**Kick-off: small pneumatic swing clamp**

Builders of sheet-metal fixtures and grippers need a small air-driven clamp whose arm swings right out of the way for loading. We will sell it from our catalogue, about 1,500 a year. It is a premium product: customers pay for a clamp that holds, so cost comes second.

**Work**
- At 5 bar, clamp with 8 Nm about the arm's pivot. Customers shim their contour blocks at set-up.
- Hold 25 Nm against opening, and stay shut if the air fails.
- Open 105°, in about 1 s each way. Customers fit the throttles.
- Carry a contour block of 0.1 kg.
- Last one million cycles without regreasing, in dry metal dust that users blow off.

**Fits**
- Brackets, at front or rear: a key 20 mm high and 2.5 mm proud, with four M5 screws on 16 x 10 mm.
- The clamping face lies 17.5 mm above the key's middle.
- Contour block: one M5 screw, 30 mm ahead of the front bracket's face, with a 4 mm dowel 8 mm to each side of it along the arm.
- Air: M5 fittings at the rear, 6 bar at most, clean and oil-free.
- Signals for open and closed: 24 V DC, PNP, on three-pin M8 plugs. Sockets are up to 250 mm away.

**Limits**
- Closed: 140 mm high, 85 mm deep and 30 mm wide, because clamps stand side by side.
- Open: 170 mm high.
- Mass: 350 g with sensors, as many ride on grippers.

We are a precision machining shop. There is no money for casting or moulding tools, and one fitter assembles each clamp at a bench with a small press.

## Design

## What 8 and 25 Nm mean in a 30 mm width

The pivot goes level with the clamping face, so the arm meets the work square, without scrubbing. I place it 6 mm behind the front face. The block's screw is then 36 mm from the pivot, where 8 Nm is 222 N and 25 Nm is 694 N. Clamping is the cylinder's load case; holding, without air, is the structure's.

| Way to drive the arm | At 8 Nm and 5 bar | Verdict |
|---|---|---|
| Piston on a 25 mm lever | 320 N, so a 28.5 mm bore | 0.7 mm walls in 30 mm; opens without air |
| Self-locking 5° wedge, friction 0.12 on two faces | 762 N x (0.09 + 0.24) = 251 N, so a 25.3 mm bore | 2.3 mm walls, no room for sensors |
| Toggle that passes dead centre | about 57 N, estimated | chosen |

The toggle has a 10.5 mm crank on the arm and a 12.15 mm link to a pin on the piston rod. The link carries 8 / 0.0105 = 762 N when clamping and 2,381 N when holding.

A 16 mm bore gives 201 mm² x 0.5 = 100 N closing and 86 N opening. A 12 mm bore gives 57 N, with nothing left for the seals. A 20 mm bore would leave under 0.5 mm of wall beside the rear sensor slots.

## Force that exists only at the end of the stroke

The link is 0.15 mm longer than the 12 mm it spans. Of that, 0.09 takes up play and 0.06 is the estimated spring of pins, rollers and head at 762 N. Work level with the pivot is thus clamped with 8 Nm.

The price is sensitivity. At the screw, 0.06 mm becomes 0.06 x 36 / 10.5 = 0.2 mm, so work that much too low gets no force. A shim 0.1 mm too thick asks for about 12 Nm, which may not close if friction is high. What tolerance customers' shims and sheet can hold must still be asked.

Friction decides the bearings. At 0.12, the link's two pins cost 0.12 x 762 x (2 + 2.5) / 12.15 = 34 N. Hence PTFE-lined bushes, which see 149 and 119 MPa at 25 Nm.

## Keeping the side load off the rod

The link pushes the rod pin backwards. A 6 mm rod that took this alone, 42.5 mm above its bearing, would see about 1,530 MPa at the clamping load. Two 9 mm rollers take it instead, one on each side of the fork. Plain bores in them would cost up to 0.12 x 762 x 2 / 4.5 = 41 N more and leave no margin, so they run on needle cages.

At 1,190 N a roller presses its track with about 1.3 GPa. Aluminium would dent, so hardened tracks cover the last 8 mm of travel. Below that the load is small and the rollers run on the body.

## Locking on 0.15 mm

The rod pin stops 0.15 mm past dead centre. Stopping the piston on its gland would add up the tolerances of rod, fork and gland. I stop the rollers on the upper ends of their guide slots, cut in one set-up with the pivot bores. The piston stays 0.65 mm clear. A load on the arm only presses the rollers harder into those ends.

Opening ends on a rubber bumper. The slots' lower ends back it up after a hard blow.

## One block for cylinder and head

A separate barrel and head would add a joint between piston axis and pivot. One aluminium block, 123 x 32 x 26 mm, keeps them in line. The guide slot is milled from one side, through the near cheek and blind into the far one, so one cover is enough.

The arm is 10 x 15 mm. At the heel's root it sees 694 x 24.5 mm = 17 Nm, about 72 MPa.

## Materials and processes at 1,500 a year

Everything is cut from bar or sheet. The only die is a steel-rule one for the bumper.

| Piece | Material | Process and what it asks |
|---|---|---|
| Body | 7075-T6 | milled, honed, anodised; cutter radii in slots |
| Arm, link | 42CrMo4, quenched and tempered | milled, reamed, blackened; no later heat treatment |
| Fork | 16MnCr5 | milled, hardened round the eyes, pin bore ground |
| Tracks | 16MnCr5 | milled; running face hardened and ground |
| Rollers, pivot bushes | 100Cr6 | turned, hardened, ground |
| Knee pin, rod pin | 100Cr6 | turned, hardened, centreless ground |
| Piston rod | 42CrMo4 | turned, ground, hard-chromed |
| Piston | 7075-T6 | turned; socket broached |
| Gland | brass C360 | turned; seat, bearing and seal grooves in one chucking |
| Base plug | 6061-T6 | turned |
| Cover | DC01, 1.2 mm | laser-cut, blackened |
| Bumper | NBR | die-cut |

Bought: pivot dowel, lined bushes, needle cages, seals, guide band, piston magnet, circlip, screws, sensors and label holders.

## Sensors and leads

A lever switch in the head would sit in the dust. A magnet ring on the piston works two sealed switches through the aluminium wall. They slide in T-slots, one stroke apart in height. Slots in both sides and the rear let the user choose. Each switch has a 0.3 m lead with its M8 plug and two label holders.

## Assembly from both ends

1. Bond in the tracks and press in the pivot bushes.
2. Press the gland up from below, then feed in piston and rod.
3. Put the far roller on a mandrel through a 3 mm hole in the plain side. Lower the fork, and turn the rod into it by the piston's hexagon socket.
4. Lower arm and link, and press in the pivot pin. The rod pin follows and drives the mandrel out.
5. Add near roller, cover, base plug with bumper, circlip and switches.

For service, the circlip and a puller thread free the plug. Cover off, rod pin and near roller come out.

## Check against the brief

| Target | Verdict |
|---|---|
| 8 Nm at 5 bar | To be tested. About 57 N needed of an estimated 93 N after seal friction, and 46 of 79 N to release; on correctly shimmed work only |
| Hold 25 Nm | Not shown: it needs stronger needle cages and a finite-element sum of the head, see below |
| Shut without air | Not shown: 0.15 mm past dead centre as drawn, but tolerances, play and the head's give must be summed against it |
| 105° | Met, with a 25.4 mm stroke |
| 1 s | Met at 25 mm/s with the customer's throttles; there is no air cushion, only the bumper on opening |
| 0.1 kg block | Met: at least 86 N x 9.7 mm = 0.8 Nm before seal friction, against about 0.05 Nm of weight |
| 6 bar | Met: 0.6 x 8.5 / 1.95 = 2.6 MPa in the thinnest cylinder wall, which yields at about 500 |
| Size | Met, apart from the leads, which leave at the base: 123 x 76 x 27 mm over the cover screws, of 140 x 85 x 30; 152 mm high when open, 156 in mid-swing, of 170 |
| 350 g | Met, at about 300 g |
| Brackets, blocks, air fittings | Met: seats 20 x 2.5 mm with M5 on 16 x 10, front and rear, their middle 17.5 mm below the clamping face; block screw 30 mm ahead, dowels 8 mm either side; M5 ports at the rear |
| Signals and leads | Met: 0.3 m leads, of which the upper switch's loses 27 mm in its slot |
| One million cycles in dust | Not shown: the head is open on top and has no drain, so it needs a shield and a drain hole; wear must be worked out, as 0.06 mm takes all the force |
| No casting or moulding tools | Met |
| Cost | Not costed |

Two places limit the 25 Nm. Each needle cage takes 1.19 kN of a static 1.27 kN, and only if both rollers share equally. A link load 0.5 mm off centre makes it 1,190 x 8.1 / 7.6 = 1,268 N, which leaves no margin, so a stronger cage is needed. The near cheek's bridge above the guide slot is 4.35 x 3.2 mm. Even 1,190 N of pure tension gives 86 MPa there, with bending on top that a hand sum doesn't settle. A finite-element sum must, at 25 Nm and for a million closings, before a proof load confirms it.

design.py (build123d, millimetres) builds the pieces and their assembly, and ends with product, the parts list, where each made piece names the folder of its shop programs. Its other words: bodies: what moves as one, the first standing still; joins: how the copies of a body hold; joints: a tree, each at 0 in the pose drawn; flexible: thin and springy; stops: copies that meet at the end of a range; loops: pins that close a linkage; couples: gears, screws, belts and cables; cables: drawn only; order: each copy with the way it comes from, and how far; show: about six seconds of the product at work; stands: false if it is held, hung or bolted down; mounted: what a wall, door or bench holds; bends: pressed aside as the other moves; in_place: wound, tied or threaded where it sits; carries: the load of its use; yearly: how many are made in a year; spec: the ratings, loads, sizes and flows of such a product; drives: what moves each axis; tools: tool points with their payload.

FILE: design.py
"""Pneumatic mini toggle clamp: 16 mm piston, 105 degree arm, two magnetic switches."""

from math import acos, atan2, cos, degrees, hypot, radians, sin, sqrt, tan

from build123d import *


# Heights are from the base, x is from the cylinder axis, and the closed arm points to -x.
base_height = 40  # the host's fixture holds the clamp this far above the floor
edge_break = 0.3
drill_point = 140
pin_play = 0.03  # between a ground pin and its bush or needle cage
pin_press, bush_press, gland_press = 0.02, 0.03, 0.04  # interference on the diameter
ring_lead_angle = 14  # the cones that squeeze the O-rings into their seats

# Body
body_h, body_d, body_w = 123, 32, 26
front_x = -18
rear_x = front_x + body_d
side_y = body_w / 2
head_chamfer = 3
seat_top, seat_h, seat_depth = 96, 20, 2.5
seat_play = 0.07  # at the lower shoulder, so that the anodised seat lies in the middle of its 20 +0.1
seat_bottom = seat_top - seat_h - seat_play
seat_z = seat_top - seat_h / 2
mount_d, mount_pitch = 5, 0.8  # M5
mount_across, mount_along = 16, 10
front_thread, rear_thread = 7, 5  # depths of full thread
tap_lead = 1.5 * mount_pitch  # a form E tap goes this much deeper, in a flat-bottomed hole
tap_room = 1.3  # drilled beyond a blind thread
port_d, port_z, port_span = 5, 12, 57  # M5 air ports, ISO 16030; the lower clamps, the upper releases
spot_d, spot_depth = 10, 0.5  # sealing faces of the ports
locator_d, locator_x, locator_depth = 2, 8.5, 4

# T-slots for the usual 6.2 mm cylinder switch
tee_mouth, tee_w, tee_lip, tee_depth = 5, 6.4, 2, 5.3
tee_exit_d = 6.6
side_tee_x, side_tee_top = -12, 63
rear_tee_y, rear_tee_top = 9, 68.5

# Toggle bearings
eye_r = 5
link_t, link_slot = 4.9, 5
pivot_pin_d, pivot_pin_l = 5, 26  # ISO 8734
pivot_hole = pivot_pin_d - pin_press  # stock reamer 4.98
bush_play = 0.05  # the press and the m6 pin leave 0.03 to 0.04 of it
bush_d, bush_bore = 7, pivot_pin_d + bush_play
bush_head_d, bush_head_l, bush_head_seat = 8.5, 1.5, 8.8  # the head stops the press and the shank centres
bush_groove = (5.4, 2.5, 1.5)  # grease store: root diameter, start, width
knee_pin_d, knee_pin_l = 4, 9.7  # the pin's ends stay below the arm's sides
knee_hole = knee_pin_d - pin_press  # stock reamer 3.98
knee_eye, rod_eye, liner_l = 5.5, 7, 4  # H7, for PTFE-lined bushes to ISO 3547
cage_bore, roller_bore, cage_l = 4, 7, 6.8  # needle cage K 4 x 7 x 7, DIN 5405
roller_d, roller_l, roller_break = 9, 7, 0.2
roller_gap = 0.02  # between a roller and its track
fork_eye = 5  # the rod pin is thickest where the link bends it
rod_pin_d, journal_d = fork_eye - pin_play, cage_bore - pin_play
rod_pin_l, rod_pin_middle_l, journal_l = 22, 6.6, 6.9

# Toggle. The link is longer than the gap that it spans, so that it clamps work which lies level with the pivot.
pivot_x, pivot_z = -12, 103.5
crank = 10.5
over_centre = 0.15  # the rod pin rises this far past dead centre and locks the arm
opening = 105
lost_motion = (bush_play + 3 * pin_play) / 2 + roller_gap  # of pivot, knee, rod eye, needles and track
link_spring = 0.06  # what pins, rollers and head give at 8 Nm, at about 13 kN/mm
link_span = -pivot_x + lost_motion + link_spring
link_eyes = [(-link_span / 2, knee_eye), (link_span / 2, rod_eye)]
rod_pin_rise = crank + over_centre
rod_pin_z = pivot_z + rod_pin_rise
diagonal = hypot(pivot_x, rod_pin_rise)
crank_angle = atan2(rod_pin_rise, -pivot_x) + acos((crank**2 + diagonal**2 - link_span**2) / (2 * crank * diagonal))
arm_dip = degrees(crank_angle) - 90  # level on the work; with none under it, the locked arm stands this far past level
arm_overrun = 0.1  # degrees more, by the pins' play, until the heel lands
knee_x, knee_z = pivot_x + crank * cos(crank_angle), pivot_z + crank * sin(crank_angle)
link_tilt = degrees(atan2(rod_pin_z - knee_z, -knee_x))
open_knee_x, open_knee_z = pivot_x + crank * sin(radians(opening)), pivot_z + crank * cos(radians(opening))
stroke = rod_pin_z - open_knee_z + sqrt(link_span**2 - open_knee_x**2)
knee_swing = [-24, 26.5]  # the link on the arm, when fully open and when a quarter open

# Arm, about its pivot
arm_l, arm_h, arm_w = 50, 15, 10
heel_l, heel_h, heel_r = 8, 4.5, 3.5
dowel_d, dowel_radii = 4, (28, 44)  # H7, for ISO 8734 dowels
block_screw_d, block_screw_radius = 5.5, 36  # clears M5
pocket_start, pocket_r = 16, 20  # the link's slot runs out in its cutter's radius
pocket_floor, pocket_slope = 3.8, 25  # above the pivot and under the link's lowest swing

# Head
slot_w = 10.2
cheek_t = side_y - slot_w / 2
lip_z = pivot_z - heel_h - 0.1  # the heel lands here when there is no work under the arm
slot_floor_r, slot_floor_z = 40, 95.5  # behind the lip the floor dips, clear of the arm's root at 110 degrees
head_bore_d, head_bore_z = 16, 93.5
recess_w, recess_depth, recess_z, recess_r = 13.4, 1.8, 77.5, 2.5
guide_y = side_y - recess_depth
guide_w = 9.1  # the rollers' slot, through the near cheek and blind in the far one
guide_top = rod_pin_z - (guide_w - roller_d) / 2  # this end, cut in one set-up with the pivot bores, stops the rollers and sets the lock
guide_overrun = 0.7  # the other end stops them only in a blow that the bumper can't take
guide_bottom = rod_pin_z - stroke - guide_overrun
track_w, track_h, track_l = 6, 11, 6  # the round ends key the track into its pocket
track_x, track_z = 5.7, 111.5  # hardened, where the rollers bear when the toggle locks
track_face = roller_d / 2 + roller_gap
track_play = 0.15  # on its length: room for the anodising and the quench, filled with retaining compound
collar_h, collar_l = 13, 2  # the near track lies on its collar, under the cover
pilot_d = 3  # holes in the plain side: one for a mandrel that holds the far roller, one to drive out the far track
pilots = [(0, rod_pin_z + (cage_bore - pilot_d) / 2), (track_x + 1, track_z)]
cover_w, cover_l, cover_t, cover_r = 13.2, 43, 1.2, 0.5
cover_z = body_h - cover_l / 2
cover_screw_d, cover_screw_pitch, cover_screw_l, cover_hole_d = 2.5, 0.45, 5, 2.7  # set with threadlocker
cover_screw_x, cover_screw_inset = 4.2, 2.7
cover_holes = [(way * cover_screw_x, way * (cover_l / 2 - cover_screw_inset)) for way in (1, -1)]

# Fork, about the rod pin
fork_w, fork_l, fork_cheek_l, fork_floor = 8, 12, 7.5, 5.8
fork_boss_d, fork_root_r = 6.5, 0.5
roller_y = (fork_w / 2 + guide_y) / 2  # each roller runs between the fork and the cover, or the far slot's floor

# Piston rod
rod_bore, rod_d, rod_l = 6, 5.95, 43.5  # before 0.01 of hard chrome
rod_thread_d, rod_pitch = 4, 0.7  # M4 at both ends, tightened to 1 Nm with threadlocker
fork_end_l, piston_end_l = 6, 7.5
relief_d, relief_w = 2.9, 1.2
shoulder_break = 0.1  # on the rod's shoulders and the threads' mouths, which leaves 12 mm2 to bear

# Piston; each groove is (root diameter, start, width)
bore_d = 16
piston_d, piston_l = 15.7, 19
piston_boss_d, piston_boss_l = 9, 2
piston_thread_l = 8.7
socket_af, socket_depth, socket_drilled, socket_mouth = 4, 3, 4.5, 0.5
seal_groove = (9, 2, 2.5)  # piston seal 16 x 9 x 2.1
magnet_groove = (10.5, 6, 4)
band_groove = (13, 11.5, 4)
piston_top = rod_pin_z - fork_l - rod_l
piston_z = piston_top - piston_l
seal_section, seal_w, seal_waist = 3.95, 2.1, 1.5  # before it is squeezed
magnet_d, band_d, groove_play, ring_gap = 15.4, 15.95, 0.1, 0.6

# Gland, from its lower face, which stands clear of the locked piston
gland_d, gland_l, gland_nose_d = 13, 21, 12.9
gland_sleeve_d, gland_sleeve_l = 12, 11.5
gland_flange_d, gland_flange_t = 15.9, 1.5
gland_shoulder = gland_sleeve_l + gland_flange_t
gland_step_z = 72.3
gland_z = gland_step_z - gland_shoulder
gland_mouth_d = 13.8  # wider than the free O-ring
gland_well_d, gland_well_depth = 8, 4.5  # takes the fork's boss when the arm is open
gland_groove = (10.6, 18, 2)  # O-ring 10 x 1.5
gland_land, gland_taper_l = 0.4, 0.4  # behind the groove a slack land, then a taper up to the press seat
rod_seal_groove, rod_seal_h = (9.2, 12.3, 3), 2.6  # rod seal 6 x 9.2 x 2.6
wiper_bore = 7.4
cord = 1.5
lead_in_l, lead_in_angle = 0.8, 20

# Base plug, from its outer face
clip_bore, clip_groove_d, clip_groove_w, clip_t = 18, 19, 1.1, 1  # DIN 472, 18 x 1; the O-ring passes its groove untouched
clip_z, clip_mouth = 1.5, 0.5
clip_width, clip_lug_d, clip_hole_d, clip_lug_angle = 2, 4, 1.7, 24
plug_bore, plug_bore_z, bore_lead_angle = 17, 14.5, 30  # wider than the free piston seal, which goes in past the port's edge
plug_mouth_d = 17.6  # as wide as the free O-ring
plug_d, plug_l = 16.95, 6
plug_flange_d, plug_flange_t = 17.95, 1.2
plug_z = clip_z + clip_t  # the air holds the plug on the circlip
plug_play = 0.2  # between its flange and the step, so that the circlip always springs in
plug_step_z = plug_z + plug_flange_t + plug_play
plug_groove = (14.6, 2.9, 2)  # O-ring 14 x 1.5
plug_boss_d = 13.5
puller_d, puller_pitch, puller_depth = 4, 0.7, 4.5
bumper_d, bumper_vent_d, bumper_t = 11.8, 4.5, 4  # 90 Shore A; the hole vents the pocket and gives the rubber room
bumper_seat_d, bumper_seat_depth = 11.4, 2.8
bumper_squeeze = 0.2  # under the 86 N of opening, at about 450 N/mm; the piston rests on the rubber, 1 mm clear of the rim
bumper_z = piston_z - stroke + bumper_squeeze - bumper_t
plug_h = bumper_z + bumper_seat_depth - plug_z

# Switches, leads and M8 plugs (IEC 61076-2-104)
switch_l, switch_w, switch_t, switch_rib_w, switch_sunk = 28, 6.2, 3, 4.8, 0.4
switch_z, switch_screw_z = 2, 12.5
switch_screw_d, switch_screw_pitch, switch_screw_l = 3, 0.5, 5
lead_d, lead_depth, lead_entry = 2.4, 3.4, 2
boot_d, boot_l, boot_ribs = 5.8, 11, 4
grip_d, grip_l, grip_cone_l = 7.6, 22, 4
nut_d, nut_l, knurl_l, knurl_flutes = 9, 10, 2.5, 20
nut_thread_d, nut_pitch, nut_turns = 8, 1, 5
insert_d, nose_d, nose_l, socket_d, socket_l = 6, 6.6, 2, 5.4, 6.5
connector_l = grip_l + nut_l + nose_l
contact_d, contact_l, contact_radius = 1, 6, 1.7
contact_tail, contact_collar_d, contact_collar_l = 5, 1.6, 1  # moulded into the grip
contact_places = [Rot(0, 0, turn) * Pos(contact_radius, 0, connector_l - socket_l) for turn in (0, 90, 180)]
holder_l, holder_w, holder_t, holder_wall = 18, 4.6, 2.6, 0.7
holder_clip_l, holder_clip_w, holder_slit = 7, 4.6, 1.8

ON_BASE = (Align.CENTER, Align.CENTER, Align.MIN)
HANGING = (Align.CENTER, Align.CENTER, Align.MAX)

near_face = Plane.XZ.offset(side_y)
far_face = Plane((0, side_y, 0), x_dir=(1, 0, 0), z_dir=(0, 1, 0))
front_seat = Plane((front_x + seat_depth, 0, seat_z), x_dir=(0, -1, 0), z_dir=(-1, 0, 0))
rear_seat = Plane((rear_x - seat_depth, 0, seat_z), x_dir=(0, 1, 0), z_dir=(1, 0, 0))
rear_face = Plane.YZ.offset(rear_x)
# A T-slot's frame: z up the slot from the base, y into the body
near_tee = Location((side_tee_x, -side_y, 0))
far_tee = Location((side_tee_x, side_y, 0), (0, 0, 180))
rear_tees = [Location((rear_x, y, 0), (0, 0, 90)) for y in (-rear_tee_y, rear_tee_y)]

body_outline = [
    (front_x, 0), (rear_x, 0),
    (rear_x, seat_bottom), (rear_x - seat_depth, seat_bottom), (rear_x - seat_depth, seat_top), (rear_x, seat_top),
    (rear_x, body_h - head_chamfer), (rear_x - head_chamfer, body_h),
    (front_x + head_chamfer, body_h), (front_x, body_h - head_chamfer),
    (front_x, seat_top), (front_x + seat_depth, seat_top), (front_x + seat_depth, seat_bottom), (front_x, seat_bottom),
]


def point_length(d, angle=drill_point):
    """Length of a drill's point."""
    return d / 2 / tan(radians(angle / 2))


def pocket_centres():
    """Where the link slot's cutter starts and ends, in the arm's side view."""
    along = Vector(cos(radians(pocket_slope)), -sin(radians(pocket_slope)))
    up = Vector(-along.Y, along.X)
    mouth = Vector(-pocket_start, arm_h)
    rise = pocket_floor + pocket_r - mouth.dot(up)
    start = mouth + up * rise + along * sqrt(pocket_r**2 - rise**2)
    return start, up * (pocket_floor + pocket_r) + along * eye_r


def cone_length(d0, d1, angle):
    """Length of a lead-in from d0 to d1, at that angle to the axis."""
    return abs(d0 - d1) / 2 / tan(radians(angle))


def drilling(d, depth, core_d=None, core_depth=None, mouth=edge_break, pointed=True):
    """What a chamfered blind hole takes away below z = 0; a thread has a deeper core hole."""
    core_d, core_depth = core_d or d, core_depth or depth
    with BuildPart() as hole:
        Cylinder(d / 2, depth, align=HANGING)
        Cylinder(core_d / 2, core_depth, align=HANGING)
        if pointed:
            with Locations((0, 0, -core_depth)):
                Cone(0, core_d / 2, point_length(core_d), align=HANGING)
        if mouth:
            Cone(d / 2, d / 2 + mouth, mouth, align=HANGING)
    return hole.part


def tapping(d, pitch, depth, **form):
    return drilling(d, depth, d - pitch, depth + tap_room, **form)


def groove_section(groove, reach_d):
    """Half section of a turned groove, from its root to the diameter reach_d."""
    root_d, start, width = groove
    with BuildSketch(Plane.XZ) as section:
        with Locations(((root_d + reach_d) / 4, start + width / 2)):
            Rectangle(abs(reach_d - root_d) / 2, width)
    return section.sketch


def rim(part, d, z):
    """The circular edge of diameter d at height z."""
    circles = part.edges().filter_by(GeomType.CIRCLE)
    return [e for e in circles if abs(e.radius - d / 2) < 1e-4 and abs(e.arc_center.Z - z) < 1e-4]


def side_faces(part):
    faces = part.faces().filter_by(Axis.Y).sort_by(Axis.Y)
    return faces[0], faces[-1]


def tee_slot(top):
    with BuildPart() as slot:
        with BuildSketch():
            Rectangle(tee_mouth, tee_depth, align=(Align.CENTER, Align.MIN))
            with Locations((0, tee_lip)):
                Rectangle(tee_w, tee_depth - tee_lip, align=(Align.CENTER, Align.MIN))
        extrude(amount=top)
        with BuildSketch(Plane.XZ):
            with Locations((0, top)):
                Circle(tee_exit_d / 2)
        extrude(amount=-tee_depth)
    return slot.part


def make_body():
    side_tee, rear_tee = tee_slot(side_tee_top), tee_slot(rear_tee_top)
    bush_seat = drilling(bush_d, cheek_t - bush_head_l, pointed=False)
    front_hole, rear_hole = (tapping(mount_d, mount_pitch, depth + tap_lead, pointed=False) for depth in (front_thread, rear_thread))
    port = drilling(port_d, rear_x - gland_d / 2 - spot_depth)
    locator = drilling(locator_d, locator_depth, mouth=0)
    with BuildPart() as body:
        with BuildSketch(Plane.XZ):
            Polygon(*body_outline, align=None)
        extrude(amount=side_y, both=True)
        chamfer([e for face in side_faces(body) for e in face.edges()], edge_break)

        # Cylinder: circlip groove, plug seat, bore and gland seat, all on one axis, each with its lead-in
        plug_lead = cone_length(plug_mouth_d, plug_bore, ring_lead_angle)
        bore_lead = cone_length(plug_bore, bore_d, bore_lead_angle)
        gland_lead = cone_length(gland_mouth_d, gland_d, ring_lead_angle)
        with BuildSketch(Plane.XZ):
            Polygon(
                (0, 0), (clip_bore / 2 + clip_mouth, 0), (clip_bore / 2, clip_mouth), (clip_bore / 2, plug_step_z),
                (plug_mouth_d / 2, plug_step_z), (plug_bore / 2, plug_step_z + plug_lead),
                (plug_bore / 2, plug_bore_z), (bore_d / 2, plug_bore_z + bore_lead),
                (bore_d / 2, gland_step_z), (gland_mouth_d / 2, gland_step_z), (gland_d / 2, gland_step_z + gland_lead),
                (gland_d / 2, head_bore_z), (head_bore_d / 2, head_bore_z), (head_bore_d / 2, body_h), (0, body_h),
                align=None,
            )
        revolve(axis=Axis.Z, mode=Mode.SUBTRACT)
        with Locations((0, 0, clip_z)):
            Cylinder(clip_groove_d / 2, clip_groove_w, align=ON_BASE, mode=Mode.SUBTRACT)

        # Pivot bores, counterbored for the bushes' heads
        with Locations(near_face * Pos(pivot_x, pivot_z, -bush_head_l), far_face * Pos(pivot_x, -pivot_z, -bush_head_l)):
            Cylinder(bush_head_seat / 2, bush_head_l, align=ON_BASE, mode=Mode.SUBTRACT)
            add(bush_seat, mode=Mode.SUBTRACT)

        # Arm slot
        with BuildSketch(Plane.XZ):
            with Locations((front_x, lip_z)):
                Rectangle(body_d, body_h - lip_z, align=Align.MIN)
            with Locations((0, slot_floor_z + slot_floor_r)):
                Circle(slot_floor_r)
        extrude(amount=slot_w / 2, both=True, mode=Mode.SUBTRACT)

        # Lead-ins for arm and fork
        with BuildSketch(Plane.YZ):
            with Locations((0, body_h)):
                Trapezoid(slot_w + 2 * edge_break, edge_break, 45, rotation=180, align=(Align.CENTER, Align.MIN))
        extrude(amount=body_d, both=True, mode=Mode.SUBTRACT)
        with Locations((0, 0, body_h)):
            Cone(head_bore_d / 2, head_bore_d / 2 + edge_break, edge_break, align=HANGING, mode=Mode.SUBTRACT)

        # Cover recess, open at the top
        with BuildSketch(near_face):
            with Locations((0, recess_z)):
                RectangleRounded(recess_w, body_h, recess_r, align=(Align.CENTER, Align.MIN))
        extrude(amount=-recess_depth, mode=Mode.SUBTRACT)

        # Guide slot and track pockets
        with BuildSketch(near_face):
            with Locations((0, (guide_top + guide_bottom) / 2)):
                SlotCenterToCenter(guide_top - guide_bottom, guide_w, rotation=90)
            with Locations((track_x, track_z)):
                SlotOverall(track_h, track_w, rotation=90)
        extrude(amount=-(side_y + guide_y), mode=Mode.SUBTRACT)
        with BuildSketch(near_face):
            with Locations((track_x, track_z)):
                SlotOverall(collar_h, track_w, rotation=90)
        extrude(amount=-(recess_depth + collar_l), mode=Mode.SUBTRACT)
        with BuildSketch(far_face):
            with Locations([(x, -z) for x, z in pilots]):
                Circle(pilot_d / 2)
        extrude(amount=-recess_depth, mode=Mode.SUBTRACT)
        with BuildSketch(near_face.offset(-recess_depth)):
            with Locations((0, (guide_top + guide_bottom) / 2)):
                SlotCenterToCenter(guide_top - guide_bottom, guide_w + 2 * edge_break, rotation=90)
        extrude(amount=-edge_break, taper=45, mode=Mode.SUBTRACT)

        # Cover screws, tapped through into the head
        with BuildSketch(near_face):
            with Locations([(x, cover_z + z) for x, z in cover_holes]):
                Circle(cover_screw_d / 2)
        extrude(amount=-side_y, mode=Mode.SUBTRACT)
        with Locations(near_face * Pos(locator_x, seat_top)):
            add(locator, mode=Mode.SUBTRACT)

        # Mounting threads; the upper rear core holes open into the guide slot, and the thread ends short of it
        for seat, hole in ((front_seat, front_hole), (rear_seat, rear_hole)):
            with Locations(seat):
                with GridLocations(mount_across, mount_along, 2, 2):
                    add(hole, mode=Mode.SUBTRACT)

        # Air ports
        with Locations([rear_face * Pos(0, z, -spot_depth) for z in (port_z, port_z + port_span)]):
            Cylinder(spot_d / 2, spot_depth, align=ON_BASE, mode=Mode.SUBTRACT)
            add(port, mode=Mode.SUBTRACT)

        # Switch slots
        with Locations(near_tee, far_tee):
            add(side_tee, mode=Mode.SUBTRACT)
        with Locations(rear_tees):
            add(rear_tee, mode=Mode.SUBTRACT)
    return body.part


def make_arm():
    start, end = pocket_centres()
    with BuildPart() as arm:
        with BuildSketch(Plane.XZ) as side:
            Polygon((-arm_l, 0), (-heel_l, 0), (-heel_l, -heel_h), (eye_r, -heel_h), (eye_r, arm_h), (-arm_l, arm_h), align=None)
            fillet(side.vertices().group_by(Axis.X)[-1], eye_r)
            fillet(side.vertices().sort_by_distance((-heel_l, 0, 0))[0], heel_r)
        extrude(amount=arm_w / 2, both=True)

        # Pivot and knee pin, both pressed in
        with Locations(Plane.XZ):
            Hole(pivot_hole / 2)
            with Locations((0, crank)):
                Hole(knee_hole / 2)
        chamfer([e for face in side_faces(arm) for e in face.edges()], edge_break)

        # Slot for the link
        with BuildSketch(Plane.XZ):
            SlotCenterPoint((start + end) / 2, end, 2 * pocket_r)
        extrude(amount=link_slot / 2, both=True, mode=Mode.SUBTRACT)

        # Holes for the user's contour block
        with Locations([(-radius, 0, arm_h) for radius in dowel_radii]):
            Hole(dowel_d / 2)
        with Locations((-block_screw_radius, 0, arm_h)):
            Hole(block_screw_d / 2)
        chamfer([e for d in (dowel_d, block_screw_d) for z in (0, arm_h) for e in rim(arm, d, z) if e.arc_center.X < -heel_l], edge_break)
    return arm.part


def make_link():
    with BuildPart() as link:
        with BuildSketch():
            SlotCenterToCenter(link_span, 2 * eye_r)
        extrude(amount=link_t / 2, both=True)
        for x, d in link_eyes:
            with Locations((x, 0)):
                Hole(d / 2)
        chamfer(link.edges().group_by(Axis.Z)[0] + link.edges().group_by(Axis.Z)[-1], edge_break)
    return link.part


def make_fork():
    pin_hole = drilling(fork_eye, fork_w / 2)
    thread = drilling(rod_thread_d, fork_l - fork_floor, mouth=shoulder_break)
    with BuildPart() as fork:
        with BuildSketch(Plane.XZ):
            Circle(eye_r)
            Rectangle(2 * eye_r, fork_l, align=(Align.CENTER, Align.MAX))
        extrude(amount=fork_w / 2, both=True)
        chamfer([e for face in side_faces(fork) for e in face.edges()], edge_break)

        # Round boss for the rod
        split(bisect_by=Plane.XY.offset(-fork_cheek_l))
        with Locations((0, 0, -fork_l)):
            Cylinder(fork_boss_d / 2, fork_l - fork_cheek_l, align=ON_BASE)
        chamfer(rim(fork, fork_boss_d, -fork_l), edge_break)
        fillet(rim(fork, fork_boss_d, -fork_cheek_l), fork_root_r)
        with Locations(Location((0, 0, -fork_l), (180, 0, 0))):
            add(thread, mode=Mode.SUBTRACT)

        # Slot for the link, and the rod pin's bore
        with BuildSketch(Plane.YZ):
            with Locations((0, -fork_floor)):
                RectangleRounded(link_slot, 2 * fork_l, fork_root_r, align=(Align.CENTER, Align.MIN))
        extrude(amount=eye_r, both=True, mode=Mode.SUBTRACT)
        with Locations([Location((0, way * fork_w / 2, 0), (-way * 90, 0, 0)) for way in (1, -1)]):
            add(pin_hole, mode=Mode.SUBTRACT)
    return fork.part


def dowel(d, length):
    with BuildPart() as pin:
        Cylinder(d / 2, length)
        chamfer(pin.edges().filter_by(GeomType.CIRCLE), edge_break)
    return pin.part


def make_knee_pin():
    return dowel(knee_pin_d, knee_pin_l)


def make_rod_pin():
    end = rod_pin_l / 2
    with BuildPart() as pin:
        with BuildSketch(Plane.XZ):
            Polygon(
                (0, 0), (rod_pin_d / 2, 0), (rod_pin_d / 2, rod_pin_middle_l / 2),
                (journal_d / 2, end - journal_l), (journal_d / 2, end), (0, end),
                align=None,
            )
            mirror(about=Plane.XZ)
        revolve(axis=Axis.Z)
        chamfer(rim(pin, journal_d, -end) + rim(pin, journal_d, end), edge_break)
    return pin.part


def make_roller():
    with BuildPart() as roller:
        Cylinder(roller_d / 2, roller_l)
        Hole(roller_bore / 2)
        chamfer(roller.edges().filter_by(GeomType.CIRCLE), roller_break)
    return roller.part


def track_section(height):
    with BuildSketch() as section:
        SlotOverall(height - track_play, track_w, rotation=90)
        split(bisect_by=Plane.YZ.offset(track_face - track_x))  # running face
    return section.sketch


def make_track():
    section, collar = track_section(track_h), track_section(collar_h)
    with BuildPart() as track:
        extrude(section, amount=track_l)
        extrude(collar, amount=collar_l)
        chamfer(track.edges().group_by(Axis.Z)[0] + track.edges().group_by(Axis.Z)[-1], edge_break)
    return track.part


def make_far_track():
    section = track_section(track_h)
    with BuildPart() as track:
        extrude(section, amount=track_l)
        chamfer(track.edges().group_by(Axis.Z)[0] + track.edges().group_by(Axis.Z)[-1], edge_break)
    return track.part


def make_pivot_bush():
    with BuildPart() as bush:
        Cylinder((bush_d + bush_press) / 2, cheek_t, align=ON_BASE)
        with Locations((0, 0, cheek_t)):
            Cylinder(bush_head_d / 2, bush_head_l, align=HANGING)
        Hole(bush_bore / 2)
        chamfer(bush.edges().group_by(Axis.Z)[0], edge_break)  # the end that leads
        chamfer(rim(bush, bush_bore, cheek_t), edge_break)
        revolve(groove_section(bush_groove, pivot_pin_d), Axis.Z, mode=Mode.SUBTRACT)
    return bush.part


def make_cover():
    with BuildPart() as cover:
        with BuildSketch():
            RectangleRounded(cover_w, cover_l, cover_r)
        extrude(amount=cover_t)
        with Locations(cover_holes):
            Hole(cover_hole_d / 2)
    return cover.part


def make_piston_rod():
    with BuildPart() as rod:
        Cylinder(rod_d / 2, rod_l, align=ON_BASE)
        with Locations((0, 0, -piston_end_l)):
            Cylinder(rod_thread_d / 2, piston_end_l + rod_l + fork_end_l, align=ON_BASE)
        chamfer(rim(rod, rod_d, 0) + rim(rod, rod_d, rod_l), shoulder_break)
        chamfer(rim(rod, rod_thread_d, -piston_end_l) + rim(rod, rod_thread_d, rod_l + fork_end_l), (rod_thread_d - relief_d) / 2)
        for start in (-relief_w, rod_l):
            revolve(groove_section((relief_d, start, relief_w), rod_thread_d), Axis.Z, mode=Mode.SUBTRACT)
    return rod.part


def make_piston():
    thread = tapping(rod_thread_d, rod_pitch, piston_thread_l, mouth=shoulder_break)
    socket = drilling(socket_af, socket_drilled, mouth=socket_mouth)
    with BuildPart() as piston:
        Cylinder(piston_d / 2, piston_l - piston_boss_l, align=ON_BASE)
        chamfer(piston.edges().filter_by(GeomType.CIRCLE), edge_break)
        Cylinder(piston_boss_d / 2, piston_l, align=ON_BASE)
        chamfer(rim(piston, piston_boss_d, piston_l), edge_break)
        for groove in (seal_groove, magnet_groove, band_groove):
            revolve(groove_section(groove, bore_d), Axis.Z, mode=Mode.SUBTRACT)
        with Locations((0, 0, piston_l)):
            add(thread, mode=Mode.SUBTRACT)

        # Hexagon socket for a 4 mm key, ISO 2936
        with Locations(Rot(180, 0, 0)):
            add(socket, mode=Mode.SUBTRACT)
        with BuildSketch():
            RegularPolygon(socket_af / 2, 6, major_radius=False)
        extrude(amount=socket_depth, mode=Mode.SUBTRACT)
    return piston.part


def make_gland():
    land_start = gland_groove[1] - gland_land
    _, seal_start, seal_l = rod_seal_groove
    lead = lead_in_l * tan(radians(lead_in_angle))
    with BuildPart() as gland:
        with BuildSketch(Plane.XZ):
            Polygon(
                (0, 0), (gland_sleeve_d / 2, 0), (gland_sleeve_d / 2, gland_sleeve_l),
                (gland_flange_d / 2, gland_sleeve_l), (gland_flange_d / 2, gland_shoulder),
                ((gland_d + gland_press) / 2, gland_shoulder), ((gland_d + gland_press) / 2, land_start - gland_taper_l),
                (gland_nose_d / 2, land_start), (gland_nose_d / 2, gland_l - lead_in_l),
                (gland_nose_d / 2 - lead, gland_l), (0, gland_l),
                align=None,
            )
        revolve(axis=Axis.Z)
        revolve(groove_section(gland_groove, bore_d), Axis.Z, mode=Mode.SUBTRACT)

        # Rod bearing, seal groove, wiper's way out, and the well for the fork
        with Locations((0, 0, gland_l)):
            CounterBoreHole(rod_bore / 2, gland_well_d / 2, gland_well_depth)
        revolve(groove_section(rod_seal_groove, rod_bore / 2), Axis.Z, mode=Mode.SUBTRACT)
        with Locations((0, 0, seal_start + seal_l)):
            Cylinder(wiper_bore / 2, gland_well_depth, align=ON_BASE, mode=Mode.SUBTRACT)
        chamfer(rim(gland, gland_sleeve_d, 0) + rim(gland, rod_bore, 0) + rim(gland, gland_well_d, gland_l), edge_break)
    return gland.part


def make_base_plug():
    puller = tapping(puller_d, puller_pitch, puller_depth)
    with BuildPart() as plug:
        Cylinder(plug_d / 2, plug_l, align=ON_BASE)
        Cylinder(plug_flange_d / 2, plug_flange_t, align=ON_BASE)
        chamfer(rim(plug, plug_d, plug_l) + rim(plug, plug_flange_d, 0), edge_break)
        Cylinder(plug_boss_d / 2, plug_h, align=ON_BASE)
        revolve(groove_section(plug_groove, plug_bore), Axis.Z, mode=Mode.SUBTRACT)
        with Locations((0, 0, plug_h)):
            Hole(bumper_seat_d / 2, bumper_seat_depth)
        chamfer(rim(plug, plug_boss_d, plug_h) + rim(plug, bumper_seat_d, plug_h), edge_break)
        with Locations(Rot(180, 0, 0)):
            add(puller, mode=Mode.SUBTRACT)
    return plug.part


def make_bumper():
    with BuildPart() as bumper:
        Cylinder(bumper_d / 2, bumper_t, align=ON_BASE)
        Hole(bumper_vent_d / 2)
    return bumper.part


# Bought parts


def make_pivot_pin():
    return dowel(pivot_pin_d, pivot_pin_l)


def sleeve(inner_d, outer_d, length):
    with BuildPart() as ring:
        Cylinder(outer_d / 2, length)
        Hole(inner_d / 2)
        chamfer(rim(ring, outer_d, -length / 2) + rim(ring, outer_d, length / 2), edge_break)
    return ring.part


def make_knee_bush():
    """As it is when pressed in."""
    return sleeve(knee_pin_d + pin_play, knee_eye, liner_l)


def make_rod_bush():
    return sleeve(fork_eye, rod_eye, liner_l)


def make_needle_cage():
    """The ring that its needles fill."""
    return sleeve(cage_bore, roller_bore, cage_l)


def make_cover_screw():
    head_d, head_h, key, key_depth = 4.5, 1.6, 2, 1.1  # low head
    with BuildPart() as screw:
        Cylinder(head_d / 2, head_h, align=ON_BASE)
        Cylinder(cover_screw_d / 2, cover_screw_l, align=HANGING)
        chamfer(rim(screw, head_d, head_h) + rim(screw, cover_screw_d, -cover_screw_l), edge_break)
        with BuildSketch(Plane.XY.offset(head_h)):
            RegularPolygon(key / 2, 6, major_radius=False)
        extrude(amount=-key_depth, mode=Mode.SUBTRACT)
    return screw.part


def make_switch_screw():
    key, key_depth = 1.5, 2  # ISO 4026
    with BuildPart() as screw:
        Cylinder(switch_screw_d / 2, switch_screw_l, align=HANGING)
        chamfer(rim(screw, switch_screw_d, -switch_screw_l), 0.35)
        with BuildSketch():
            RegularPolygon(key / 2, 6, major_radius=False)
        extrude(amount=-key_depth, mode=Mode.SUBTRACT)
    return screw.part


def o_ring(groove):
    """Stretched onto its groove's root, before it is squeezed."""
    with BuildPart() as ring:
        Torus((groove[0] + cord) / 2, cord / 2)
    return ring.part


def make_gland_o_ring():
    return o_ring(gland_groove)


def make_plug_o_ring():
    return o_ring(plug_groove)


def make_piston_seal():
    """Two beads and a waist, which springs."""
    with BuildPart() as seal:
        with BuildSketch(Plane.XZ):
            with Locations(((seal_groove[0] + seal_section) / 2, 0)):
                SlotOverall(seal_section, seal_w)
                with GridLocations(0, seal_waist + seal_w, 1, 2):
                    Circle(seal_w / 2, mode=Mode.SUBTRACT)
        revolve(axis=Axis.Z)
    return seal.part


def make_rod_seal():
    """A U-cup that opens toward the piston, with a wiper lip on its back."""
    inner, outer, height = rod_bore / 2, rod_seal_groove[0] / 2, rod_seal_groove[2]
    flare, lip, foot, valley, wiper_h = 0.2, 0.6, height - rod_seal_h, 1.4, 1.1
    with BuildPart() as seal:
        with BuildSketch(Plane.XZ):
            Polygon(
                (inner - flare, foot), (inner - flare + lip, foot), ((inner + outer) / 2, valley),
                (outer + flare - lip, foot), (outer + flare, foot), (outer, valley), (outer, height),
                (inner + lip, height), (inner + lip / 2, height + wiper_h), (inner - flare / 2, height + wiper_h),
                (inner + flare / 2, height), (inner, valley),
                align=None,
            )
        revolve(axis=Axis.Z)
    return seal.part


def split_ring(groove, outer_d):
    root_d, _, width = groove
    with BuildPart() as ring:
        with BuildSketch():
            Circle(outer_d / 2)
            Circle(root_d / 2, mode=Mode.SUBTRACT)
            Rectangle(ring_gap, outer_d, align=(Align.CENTER, Align.MIN), mode=Mode.SUBTRACT)
        extrude(amount=(width - groove_play) / 2, both=True)
    return ring.part


def make_magnet_ring():
    return split_ring(magnet_groove, magnet_d)


def make_guide_band():
    return split_ring(band_groove, band_d)


def make_circlip():
    lug_radius = (clip_bore - clip_lug_d) / 2 - edge_break
    with BuildPart() as clip:
        with BuildSketch():
            Circle(clip_groove_d / 2)
            Circle(clip_groove_d / 2 - clip_width, mode=Mode.SUBTRACT)
            reach = clip_groove_d * tan(radians(clip_lug_angle))
            Polygon((0, 0), (clip_groove_d, -reach), (clip_groove_d, reach), align=None, mode=Mode.SUBTRACT)
            with PolarLocations(lug_radius, 2, -clip_lug_angle, 4 * clip_lug_angle):
                Circle(clip_lug_d / 2)
                Circle(clip_hole_d / 2, mode=Mode.SUBTRACT)
        extrude(amount=clip_t)
    return clip.part


def make_switch():
    """In its slot's frame; the set screw lifts its shoulders against the slot's lips."""
    with BuildPart() as switch:
        with BuildSketch():
            with Locations((0, tee_lip)):
                Rectangle(switch_w, switch_t, align=(Align.CENTER, Align.MIN))
            with Locations((0, switch_sunk)):
                Rectangle(switch_rib_w, tee_lip, align=(Align.CENTER, Align.MIN))
        extrude(amount=switch_l)
        chamfer(switch.edges().filter_by(Axis.X).group_by(Axis.Z)[-1].sort_by(Axis.Y)[0], 1)
        with Locations(Plane.XZ * Pos(0, switch_screw_z)):
            Hole(switch_screw_d / 2)
        with Locations((0, lead_depth, 0)):
            Cylinder(lead_d / 2, lead_entry, align=ON_BASE, mode=Mode.SUBTRACT)
    return switch.part


def make_plug_grip():
    rib_pitch = boot_l / (boot_ribs + 1)
    contact = make_plug_contact()
    with BuildPart() as grip:
        with BuildSketch(Plane.XZ):
            Polygon(
                (0, 0), (boot_d / 2, 0), (boot_d / 2, boot_l), (grip_d / 2, boot_l + grip_cone_l), (grip_d / 2, grip_l),
                (insert_d / 2, grip_l), (insert_d / 2, grip_l + nut_l), (nose_d / 2, grip_l + nut_l),
                (nose_d / 2, connector_l), (0, connector_l),
                align=None,
            )
        revolve(axis=Axis.Z)
        fillet(rim(grip, boot_d, 0), 1)
        for k in range(boot_ribs):
            revolve(groove_section((boot_d - 0.8, (k + 1) * rib_pitch, 0.7), grip_d), Axis.Z, mode=Mode.SUBTRACT)
        with Locations((0, 0, connector_l)):
            Hole(socket_d / 2, socket_l)
        with Locations(contact_places):
            add(contact, mode=Mode.SUBTRACT)
        Cylinder(lead_d / 2, lead_entry, align=ON_BASE, mode=Mode.SUBTRACT)
    return grip.part


def make_plug_nut():
    thread_start = nut_l - nut_turns * nut_pitch
    with BuildPart() as nut:
        with BuildSketch():
            Circle(nut_d / 2)
            with PolarLocations(nut_d / 2, knurl_flutes):
                Rectangle(0.35, 0.35, rotation=45, mode=Mode.SUBTRACT)
        extrude(amount=knurl_l)
        with Locations((0, 0, knurl_l)):
            Cone(nut_d / 2 - 0.3, nut_thread_d / 2 - 0.5, thread_start - knurl_l, align=ON_BASE)
        with Locations((0, 0, thread_start)):
            Cylinder(nut_thread_d / 2, nut_l - thread_start, align=ON_BASE)  # M8 x 1
        Hole(insert_d / 2)
        chamfer(rim(nut, nut_thread_d, nut_l) + rim(nut, nut_thread_d, thread_start), 0.4)
    return nut.part


def make_plug_contact():
    with BuildPart() as contact:
        Cylinder(contact_d / 2, contact_l, align=ON_BASE)
        fillet(rim(contact, contact_d, contact_l), 0.4)
        Cylinder(contact_d / 2, contact_tail, align=HANGING)
        with Locations((0, 0, -contact_tail / 2)):
            Cylinder(contact_collar_d / 2, contact_collar_l)
    return contact.part


def make_label_holder():
    """The lead runs along z through the clip; the label's sleeve lies beside it on +x."""
    sleeve_x = holder_clip_w / 2 + holder_t / 2 - holder_wall
    with BuildPart() as holder:
        with BuildSketch(Plane.XY.offset(-holder_clip_l / 2)):
            RectangleRounded(holder_clip_w, holder_clip_w, holder_wall)
            Circle(lead_d / 2, mode=Mode.SUBTRACT)
            Rectangle(holder_clip_w, holder_slit, align=(Align.MAX, Align.CENTER), mode=Mode.SUBTRACT)
        extrude(amount=holder_clip_l)
        with BuildSketch(Plane.XY.offset(-holder_clip_l / 2)):
            with Locations((sleeve_x, 0)):
                RectangleRounded(holder_t, holder_w, holder_wall)
                Rectangle(holder_t - 2 * holder_wall, holder_w - 2 * holder_wall, mode=Mode.SUBTRACT)
        extrude(amount=holder_l)
    return holder.part


# Places


def at(x, y, z):
    """A point of the clamp, above the floor."""
    return [x, y, base_height + z]


def across(x, y, z):
    """Puts a piece's z axis across the clamp, pointing to -y."""
    return Location(at(x, y, z), (90, 0, 0))


def on_axis(z):
    return Location(at(0, 0, z))


def middle(groove):
    return groove[1] + groove[2] / 2


switch_places = [on_axis(switch_z) * near_tee, on_axis(switch_z + stroke) * far_tee]  # open, closed

# The leads' run from the base to the plugs, each about 0.3 m long
open_run = [(-8, -9, 33), (3.5, -5.5, 23), (17.5, -3.5, 21.5), (37.5, 5.5, 22.5), (69.5, 25.5, 17.5), (93, 32, 17), (115, 35.5, 15),
            (149, 24, 10), (162.5, -9, 5), (149, -36.5, 4), (130, -57, 4)]
closed_run = [(-12, 9.6, 42), (-12.5, 8, 29.5), (-12, 2.5, 16), (-9.5, -6, 7), (-1.5, -14, 2), (12.5, -12.5, 3), (40, 6, 12),
              (61, 17, 22), (78.5, 26.5, 23.5), (93.5, 27, 22.5), (105, 16, 18), (109.5, -4, 14), (104.5, -28.5, 11), (93.5, -58.5, 8.5)]
plug_places = [
    Location(Plane((110, -75, nut_d / 2), z_dir=(-26, -19, 0))),
    Location(Plane((89.5, -66, 7.5), z_dir=(-18, -30, -3.8))),
]
# Label holders: (lead, way point, sleeve along or against the lead, side of the sleeve)
holder_spots = [(0, 2, 1, (0, -1, 0)), (0, 9, -1, (0, 0, 1)), (1, 1, 1, (-1, -6, 0)), (1, 13, -1, (1, 0, 2))]


def lead_way(k):
    """Points and directions of a lead, from the lower end of its switch to the back of its plug."""
    start = (switch_places[k] * Pos(0, lead_depth, 0)).position
    plug = Plane(plug_places[k])
    points = [start, *map(Vector, (open_run, closed_run)[k]), plug.origin]
    turns = [((b - a).normalized() + (c - b).normalized()).normalized() for a, b, c in zip(points, points[1:], points[2:])]
    return list(zip(points, [Vector(0, 0, -1), *turns, plug.z_dir]))


def holder_place(k, spot, sense, side):
    point, way = lead_way(k)[spot + 1]
    return Location(Plane(point, x_dir=way.cross(Vector(side)).cross(way), z_dir=way * sense))


def lead(k):
    held = [spot + 1 for which, spot, *_ in holder_spots if which == k]
    way = lead_way(k)
    steps = {0: (-lead_entry, 0), len(way) - 1: (0, lead_entry), **{i: (-holder_clip_l / 2, holder_clip_l / 2) for i in held}}
    through = [["frame", list(point + to * step), list(to)] for i, (point, to) in enumerate(way) for step in steps.get(i, (0,))]
    return {"d": lead_d, "finish": "#d2d2d2 plastic", "through": through}

if __name__ == "__main__":
    bush, roller, cage, cover_screw = make_pivot_bush(), make_roller(), make_needle_cage(), make_cover_screw()
    switch, switch_screw, holder = make_switch(), make_switch_screw(), make_label_holder()
    grip, nut, contact = make_plug_grip(), make_plug_nut(), make_plug_contact()
    assembly = Compound(children=[
        on_axis(0) * make_body(),  # Body-1
        Location(at(pivot_x, 0, pivot_z), (0, -arm_dip, 0)) * make_arm(),  # Arm-1
        across(knee_x / 2, 0, (knee_z + rod_pin_z) / 2) * Rot(0, 0, link_tilt) * make_link(),  # Link-1
        across(knee_x, 0, knee_z) * make_knee_bush(),  # Knee bush-1
        across(0, 0, rod_pin_z) * make_rod_bush(),  # Rod bush-1
        on_axis(rod_pin_z) * make_fork(),  # Fork-1
        across(pivot_x, 0, pivot_z) * make_pivot_pin(),  # Pivot pin-1
        across(knee_x, 0, knee_z) * make_knee_pin(),  # Knee pin-1
        across(0, 0, rod_pin_z) * make_rod_pin(),  # Rod pin-1
        *[across(pivot_x, 0, pivot_z) * Rot(turn, 0, 0) * Pos(0, 0, slot_w / 2) * bush for turn in (0, 180)],  # Pivot bush
        *[across(0, y, rod_pin_z) * roller for y in (-roller_y, roller_y)],  # Roller
        *[across(0, y, rod_pin_z) * cage for y in (-roller_y, roller_y)],  # Needle cage
        across(track_x, -guide_y, track_z) * Rot(180, 0, 0) * make_track(),  # Track-1
        across(track_x, guide_y, track_z) * make_far_track(),  # Far track-1
        across(0, -guide_y, cover_z) * make_cover(),  # Cover-1
        *[across(x, -guide_y - cover_t, cover_z + z) * cover_screw for x, z in cover_holes],  # Cover screw
        on_axis(piston_top) * make_piston_rod(),  # Piston rod-1
        on_axis(piston_z) * make_piston(),  # Piston-1
        on_axis(piston_z + middle(seal_groove)) * make_piston_seal(),  # Piston seal-1
        on_axis(piston_z + middle(magnet_groove)) * make_magnet_ring(),  # Magnet ring-1
        on_axis(piston_z + middle(band_groove)) * make_guide_band(),  # Guide band-1
        on_axis(gland_z) * make_gland(),  # Gland-1
        on_axis(gland_z + rod_seal_groove[1]) * make_rod_seal(),  # Rod seal-1
        on_axis(gland_z + middle(gland_groove)) * make_gland_o_ring(),  # Gland O-ring-1
        on_axis(plug_z) * make_base_plug(),  # Base plug-1
        on_axis(plug_z + middle(plug_groove)) * make_plug_o_ring(),  # Plug O-ring-1
        on_axis(bumper_z) * make_bumper(),  # Bumper-1
        on_axis(clip_z) * make_circlip(),  # Circlip-1
        *[place * switch for place in switch_places],  # Switch
        *[place * Location((0, tee_depth - switch_screw_l, switch_screw_z), (90, 0, 0)) * switch_screw for place in switch_places],  # Switch screw
        *[place * grip for place in plug_places],  # Plug grip
        *[place * Pos(0, 0, grip_l) * nut for place in plug_places],  # Plug nut
        *[place * spot * contact for place in plug_places for spot in contact_places],  # Plug contact
        *[holder_place(*spot) * holder for spot in holder_spots],  # Label holder
    ])

NEAR, UP, DOWN = [0, -1, 0], [0, 0, 1], [0, 0, -1]
m8_plug = "M8 x 1 plug, 3 pins, straight, 30 V 3 A, moulded onto the switch's lead"

product = {
    "name": "Pneumatic mini toggle clamp with end-position sensing",
    "yearly": 1500,
    "pieces": {
        "Body": {"folder": "body", "material": "aluminium 7075-T6", "finish": "aluminium"},
        "Arm": {"folder": "arm", "material": "alloy steel 42CrMo4", "finish": "blackened steel"},
        "Link": {"folder": "link", "material": "alloy steel 42CrMo4", "finish": "blackened steel"},
        "Fork": {"folder": "fork", "material": "case-hardening steel 16MnCr5", "finish": "steel",
                 "threads": [{"male": False, "d": rod_thread_d, "pitch": rod_pitch, "from": [0, 0, -fork_l], "to": [0, 0, -fork_floor]}]},
        "Roller": {"folder": "roller", "material": "bearing steel 100Cr6", "finish": "steel"},
        "Knee pin": {"folder": "knee_pin", "material": "bearing steel 100Cr6", "finish": "steel"},
        "Rod pin": {"folder": "rod_pin", "material": "bearing steel 100Cr6", "finish": "steel"},
        "Track": {"folder": "track", "material": "case-hardening steel 16MnCr5", "finish": "blackened steel"},
        "Far track": {"folder": "far_track", "material": "case-hardening steel 16MnCr5", "finish": "blackened steel"},
        "Pivot bush": {"folder": "pivot_bush", "material": "bearing steel 100Cr6", "finish": "steel"},
        "Cover": {"folder": "cover", "material": "steel DC01", "finish": "blackened steel"},
        "Piston rod": {"folder": "piston_rod", "material": "alloy steel 42CrMo4", "finish": "chrome",
                       "threads": [{"male": True, "d": rod_thread_d, "pitch": rod_pitch, "from": [0, 0, a], "to": [0, 0, b]}
                                   for a, b in ((-relief_w, -piston_end_l), (rod_l + relief_w, rod_l + fork_end_l))]},
        "Piston": {"folder": "piston", "material": "aluminium 7075-T6", "finish": "aluminium",
                   "threads": [{"male": False, "d": rod_thread_d, "pitch": rod_pitch, "from": [0, 0, piston_l], "to": [0, 0, piston_l - piston_thread_l]}]},
        "Gland": {"folder": "gland", "material": "brass C360", "finish": "brass"},
        "Base plug": {"folder": "base_plug", "material": "aluminium 6061-T6", "finish": "aluminium"},
        "Bumper": {"folder": "bumper", "material": "rubber NBR", "finish": "black rubber"},
        "Pivot pin": {"bought": "hardened dowel pin ISO 8734 5m6 x 26", "material": "bearing steel 100Cr6", "finish": "steel"},
        "Knee bush": {"bought": "steel-backed PTFE-lined bush ISO 3547 4 x 5.5 x 4", "material": "steel DC01", "finish": "tin"},
        "Rod bush": {"bought": "steel-backed PTFE-lined bush ISO 3547 5 x 7 x 4", "material": "steel DC01", "finish": "tin"},
        "Needle cage": {"bought": "needle roller and cage assembly K 4 x 7 x 7, C 1.74 kN, C0 1.27 kN", "material": "bearing steel 100Cr6",
                        "finish": "steel", "grams": 0.5},
        "Cover screw": {"bought": "low-head socket cap screw M2.5 x 5, similar to DIN 7984", "material": "bolt steel 23MnB4", "finish": "blackened steel",
                        "threads": [{"male": True, "d": cover_screw_d, "pitch": cover_screw_pitch, "from": [0, 0, 0], "to": [0, 0, -cover_screw_l]}]},
        "Piston seal": {"bought": "double-acting pneumatic piston seal 16 x 9 x 2.1, NBR", "material": "rubber NBR", "finish": "black rubber"},
        # Neodymium powder bonded in NBR
        "Magnet ring": {"bought": "split piston magnet 15.4 x 10.5 x 3.9, NBR-bonded NdFeB, Br 0.45 T, magnetised axially",
                        "material": "rubber NBR", "finish": "#4a3b32 rubber", "grams": 1.8},
        "Guide band": {"bought": "split guide ring 16 x 13 x 3.9, PTFE compound", "material": "PTFE", "finish": "#7a6a52 plastic", "flexible": True},
        "Rod seal": {"bought": "pneumatic rod seal with wiper 6 x 9.2 x 2.6, polyurethane", "material": "TPU", "finish": "#2f8f5b rubber"},
        "Gland O-ring": {"bought": "ORING 10x1.5", "material": "rubber NBR"},
        "Plug O-ring": {"bought": "ORING 14x1.5", "material": "rubber NBR"},
        "Circlip": {"bought": "internal circlip DIN 472 18 x 1", "material": "spring steel", "finish": "blackened steel", "flexible": True},
        # Switch, set screw, lead and plug are bought as one unit, with a potted board inside
        "Switch": {"bought": "magnetic T-slot cylinder sensor, PNP normally open, 10 to 30 V DC, 120 mA, IP67, 0.3 m lead",
                   "material": "PA6", "finish": "black plastic", "grams": 3,
                   "threads": [{"male": False, "d": switch_screw_d, "pitch": switch_screw_pitch,
                                "from": [0, switch_sunk, switch_screw_z], "to": [0, tee_lip + switch_t, switch_screw_z]}]},
        "Switch screw": {"bought": "ISO4026 M3x5", "finish": "stainless steel"},
        "Plug grip": {"bought": m8_plug, "material": "TPU", "finish": "black plastic"},
        # The nut turns freely on the grip, and its M8 x 1 thread goes into the host's socket
        "Plug nut": {"bought": m8_plug, "material": "brass C360", "finish": "nickel"},
        "Plug contact": {"bought": m8_plug, "material": "brass C360", "finish": "tin"},
        "Label holder": {"bought": "clip-on label holder for 2.4 mm leads", "material": "PA6", "finish": "#e4e4e2 plastic"},
    },
    "bodies": {
        "frame": ["Body-1"],
        # The rod pin floats in the fork, between the cover and the far slot's floor
        "piston": ["Piston-1", "Piston seal-1", "Magnet ring-1", "Guide band-1", "Piston rod-1", "Fork-1", "Rod pin-1"],
        "arm": ["Arm-1", "Pivot pin-1", "Knee pin-1"],
        "link": ["Link-1", "Knee bush-1", "Rod bush-1"],
        "near roller": ["Roller-1", "Needle cage-1"],
        "far roller": ["Roller-2", "Needle cage-2"],
    },
    "joins": [
        *[[f"Pivot bush-{k}", "Body-1", "press"] for k in (1, 2)],
        *[[track, "Body-1", "glue"] for track in ("Track-1", "Far track-1")],  # retaining compound; the pocket's back takes the load
        *[[liner, "Link-1", "press"] for liner in ("Knee bush-1", "Rod bush-1")],
        ["Gland-1", "Body-1", "press"],
        ["Bumper-1", "Base plug-1", "press"],  # rubber, squeezed into its pocket
        ["Pivot pin-1", "Arm-1", "press"],
        ["Knee pin-1", "Arm-1", "press"],
    ],
    "joints": [
        {"name": "piston", "type": "slide", "on": "frame", "moves": "piston", "at": at(0, 0, piston_top), "axis": UP, "range": [-stroke, 0]},
        {"name": "arm", "type": "hinge", "on": "frame", "moves": "arm", "at": at(pivot_x, 0, pivot_z), "axis": [0, 1, 0], "range": [-arm_overrun, arm_dip + opening]},
        {"name": "knee", "type": "hinge", "on": "arm", "moves": "link", "at": at(knee_x, 0, knee_z), "axis": [0, 1, 0], "range": knee_swing},
        *[{"name": f"{side} roller", "type": "hinge", "on": "piston", "moves": f"{side} roller",
           "at": at(0, way * roller_y, rod_pin_z), "axis": [0, 1, 0]} for side, way in (("near", -1), ("far", 1))],
    ],
    "loops": [{"between": ["link", "piston"], "at": at(0, 0, rod_pin_z), "axis": [0, 1, 0]}],
    # The rollers run on the tracks for the last 8 mm, where the load is, and below that on the slot's own flanks
    "couples": [{"follows": f"{side} roller", "drive": "piston", "friction": True, "between": pair}
                for side, pair in (("near", ["Roller-1", "Track-1"]), ("far", ["Roller-2", "Far track-1"]))],
    # Closed, a load on the arm presses the rollers into the ends of their slots and so keeps the toggle past dead centre; open, nothing locks
    "stops": [
        {"joint": "piston", "at": 0, "between": ["Roller-1", "Body-1"]},
        {"joint": "piston", "at": -stroke, "between": ["Piston-1", "Bumper-1"]},
    ],
    "bends": [["Bumper-1", "Piston-1"]],
    # Closing, on 201 mm2 at 5 bar (rated) and 6 bar (peak), one stroke a second; opening gives 86 and 104 N
    "drives": [{"joint": "piston", "by": ["Body-1", "Piston-1"], "rated": 100, "peak": 121, "speed": 25}],
    "tools": [{"on": "Arm-1", "at": at(pivot_x - block_screw_radius, 0, pivot_z), "payload_kg": 0.1}],
    # Supplies, both from the host, whose 5/2 valve and stop button feed or vent the two ports:
    #   air, 5 bar (6 at most): the lower M5 port clamps, the upper one releases; the host's one-way exhaust throttles,
    #   one in each port, set the stroke to 1 s, as the cylinder has no air cushion
    #   24 V DC (10 to 30), 0.14 A a switch: M8 pin 1 plus, pin 3 minus, pin 4 signal to the host's input
    #   first lead: Switch-1, arm open; second lead: Switch-2, arm closed
    "cables": [lead(0), lead(1)],
    "order": [
        {"put": ["Body-1"]},
        # The far track goes straight through the near pocket, on a magnetic punch that this pocket guides
        {"put": ["Far track-1"], "from": NEAR, "travel": 26},
        # A sprung wedge in the guide slot holds both tracks against their pockets' backs until the compound has set
        {"put": ["Pivot bush-1", "Track-1"], "from": NEAR, "travel": 15},
        {"put": ["Pivot bush-2"], "from": [0, 1, 0], "travel": 15},
        # The rod seal is folded into its groove; O-rings and piston seal are stretched over a cone
        {"group": "gland", "steps": [
            {"put": ["Gland-1"]},
            {"put": ["Rod seal-1"], "from": UP, "travel": 12},
            {"put": ["Gland O-ring-1"], "from": UP, "travel": 8},
        ]},
        {"put": ["@gland"], "from": DOWN, "travel": 85},
        {"group": "piston", "steps": [
            {"put": ["Piston-1"]},
            {"put": ["Piston seal-1"], "from": DOWN, "travel": 8},
            {"put": ["Magnet ring-1"], "in_place": "opened"},
            {"put": ["Guide band-1"], "in_place": "opened"},
            {"put": ["Piston rod-1"], "from": UP, "travel": 10},
        ]},
        # A sleeve covers the rod's thread as it passes the rod seal
        {"put": ["@piston"], "from": DOWN, "travel": 112},
        {"group": "far roller", "steps": [{"put": ["Roller-2"]}, {"put": ["Needle cage-2"], "from": NEAR, "travel": 8}]},
        # The greased far roller goes onto a mandrel in the pilot hole, which holds it in the slot's end until the rod pin pushes it out
        {"put": ["@far roller"], "from": NEAR, "travel": 28},
        # The fork is held square, and the piston is turned into it by its socket
        {"put": ["Fork-1"], "from": UP, "travel": 25},
        {"group": "link", "steps": [{"put": ["Link-1"]}, {"put": ["Knee bush-1", "Rod bush-1"], "from": NEAR, "travel": 6}]},
        {"group": "arm", "steps": [
            {"put": ["Arm-1"]},
            {"put": ["@link"], "from": UP, "travel": 15},
            {"put": ["Knee pin-1"], "from": NEAR, "travel": 12},
        ]},
        {"put": ["@arm"], "from": UP, "travel": 28},
        {"put": ["Pivot pin-1"], "from": NEAR, "travel": 28},
        # The rod pin's thin end and its taper draw fork and link into line
        {"put": ["Rod pin-1"], "from": NEAR, "travel": 28},
        {"group": "near roller", "steps": [{"put": ["Roller-1"]}, {"put": ["Needle cage-1"], "from": NEAR, "travel": 8}]},
        {"put": ["@near roller"], "from": NEAR, "travel": 10},
        {"put": ["Cover-1"], "from": NEAR, "travel": 10},
        {"put": ["Cover screw-1", "Cover screw-2"], "from": NEAR, "travel": 10},
        {"group": "plug", "steps": [
            {"put": ["Base plug-1"]},
            {"put": ["Bumper-1"], "from": UP, "travel": 6},
            {"put": ["Plug O-ring-1"], "from": UP, "travel": 12},
        ]},
        {"put": ["@plug"], "from": DOWN, "travel": 18},
        {"put": ["Circlip-1"], "from": DOWN, "travel": 6},
        {"put": ["Switch-1", "Switch-2"], "from": DOWN, "travel": 58},
        {"put": ["Switch screw-1"], "from": NEAR, "travel": 8},
        {"put": ["Switch screw-2"], "from": [0, 1, 0], "travel": 8},
        # Set screws and plugs come on their switches
        *[{"put": [f"Plug grip-{k + 1}", f"Plug nut-{k + 1}", *(f"Plug contact-{3 * k + n}" for n in (1, 2, 3))], "from": UP, "travel": 15} for k in (0, 1)],
        *[{"put": [f"Label holder-{k + 1}"], "from": list(Plane(holder_place(*spot)).x_dir), "travel": 8} for k, spot in enumerate(holder_spots)],
    ],
    "show": [
        {"move": {"piston": -stroke}, "seconds": 1.2},
        {"move": {"piston": -stroke}, "seconds": 0.5},
        {"move": {"piston": 0}, "seconds": 1.2},
        {"move": {"piston": 0}, "seconds": 0.7},
        {"move": {"piston": -stroke}, "seconds": 1.2},
        {"move": {"piston": 0}, "seconds": 1.2},
    ],
    "stands": False,
    "mounted": ["Body-1"],  # by four M5 screws of the host, in the front or the rear seat
    # 25 Nm of holding torque, as a force at the screw hole
    "carries": [{"on": ["Arm-1"], "newtons": 694, "way": UP}],
    "spec": {
        "grams": 300,
        "volts": 24,
        "mates": [["Body-1", "M5"]],
        # The 8 Nm (762 N in the link) are given at closure only, on work shimmed to zero gap. At 5 bar, with a friction of 0.08 to 0.17
        # in the link's bushes, closing takes 48 to 68 N of the piston's net 93 N, and releasing 35 to 61 N of its net 79 N.
        # At 25 Nm each needle cage takes 1.19 kN, and the link's bushes 149 and 119 MPa of the 250 that they bear at rest.
        # Over the rest of the 105 degrees the arm swings free
        "work": [{"drive": "piston", "by": "fluid", "out": "arm", "travel": opening, "newtons": 8000, "rated": 100}],
        "loads": [{"joint": "arm", "newton_metres": 25}, {"in": "Body-1", "bar": 6}],
        # Each port fills and vents a closed chamber, below and above the piston; "out" is that chamber
        "flows": [
            {"of": "air", "bar": 6, "in": at(rear_x - 2, 0, port_z), "out": at(0, 0, piston_z - 1), "bore": 1.5},
            {"of": "air", "bar": 6, "in": at(rear_x - 2, 0, port_z + port_span), "out": at(0, 6.5, piston_top - 1), "bore": 1.5},
        ],
    },
}
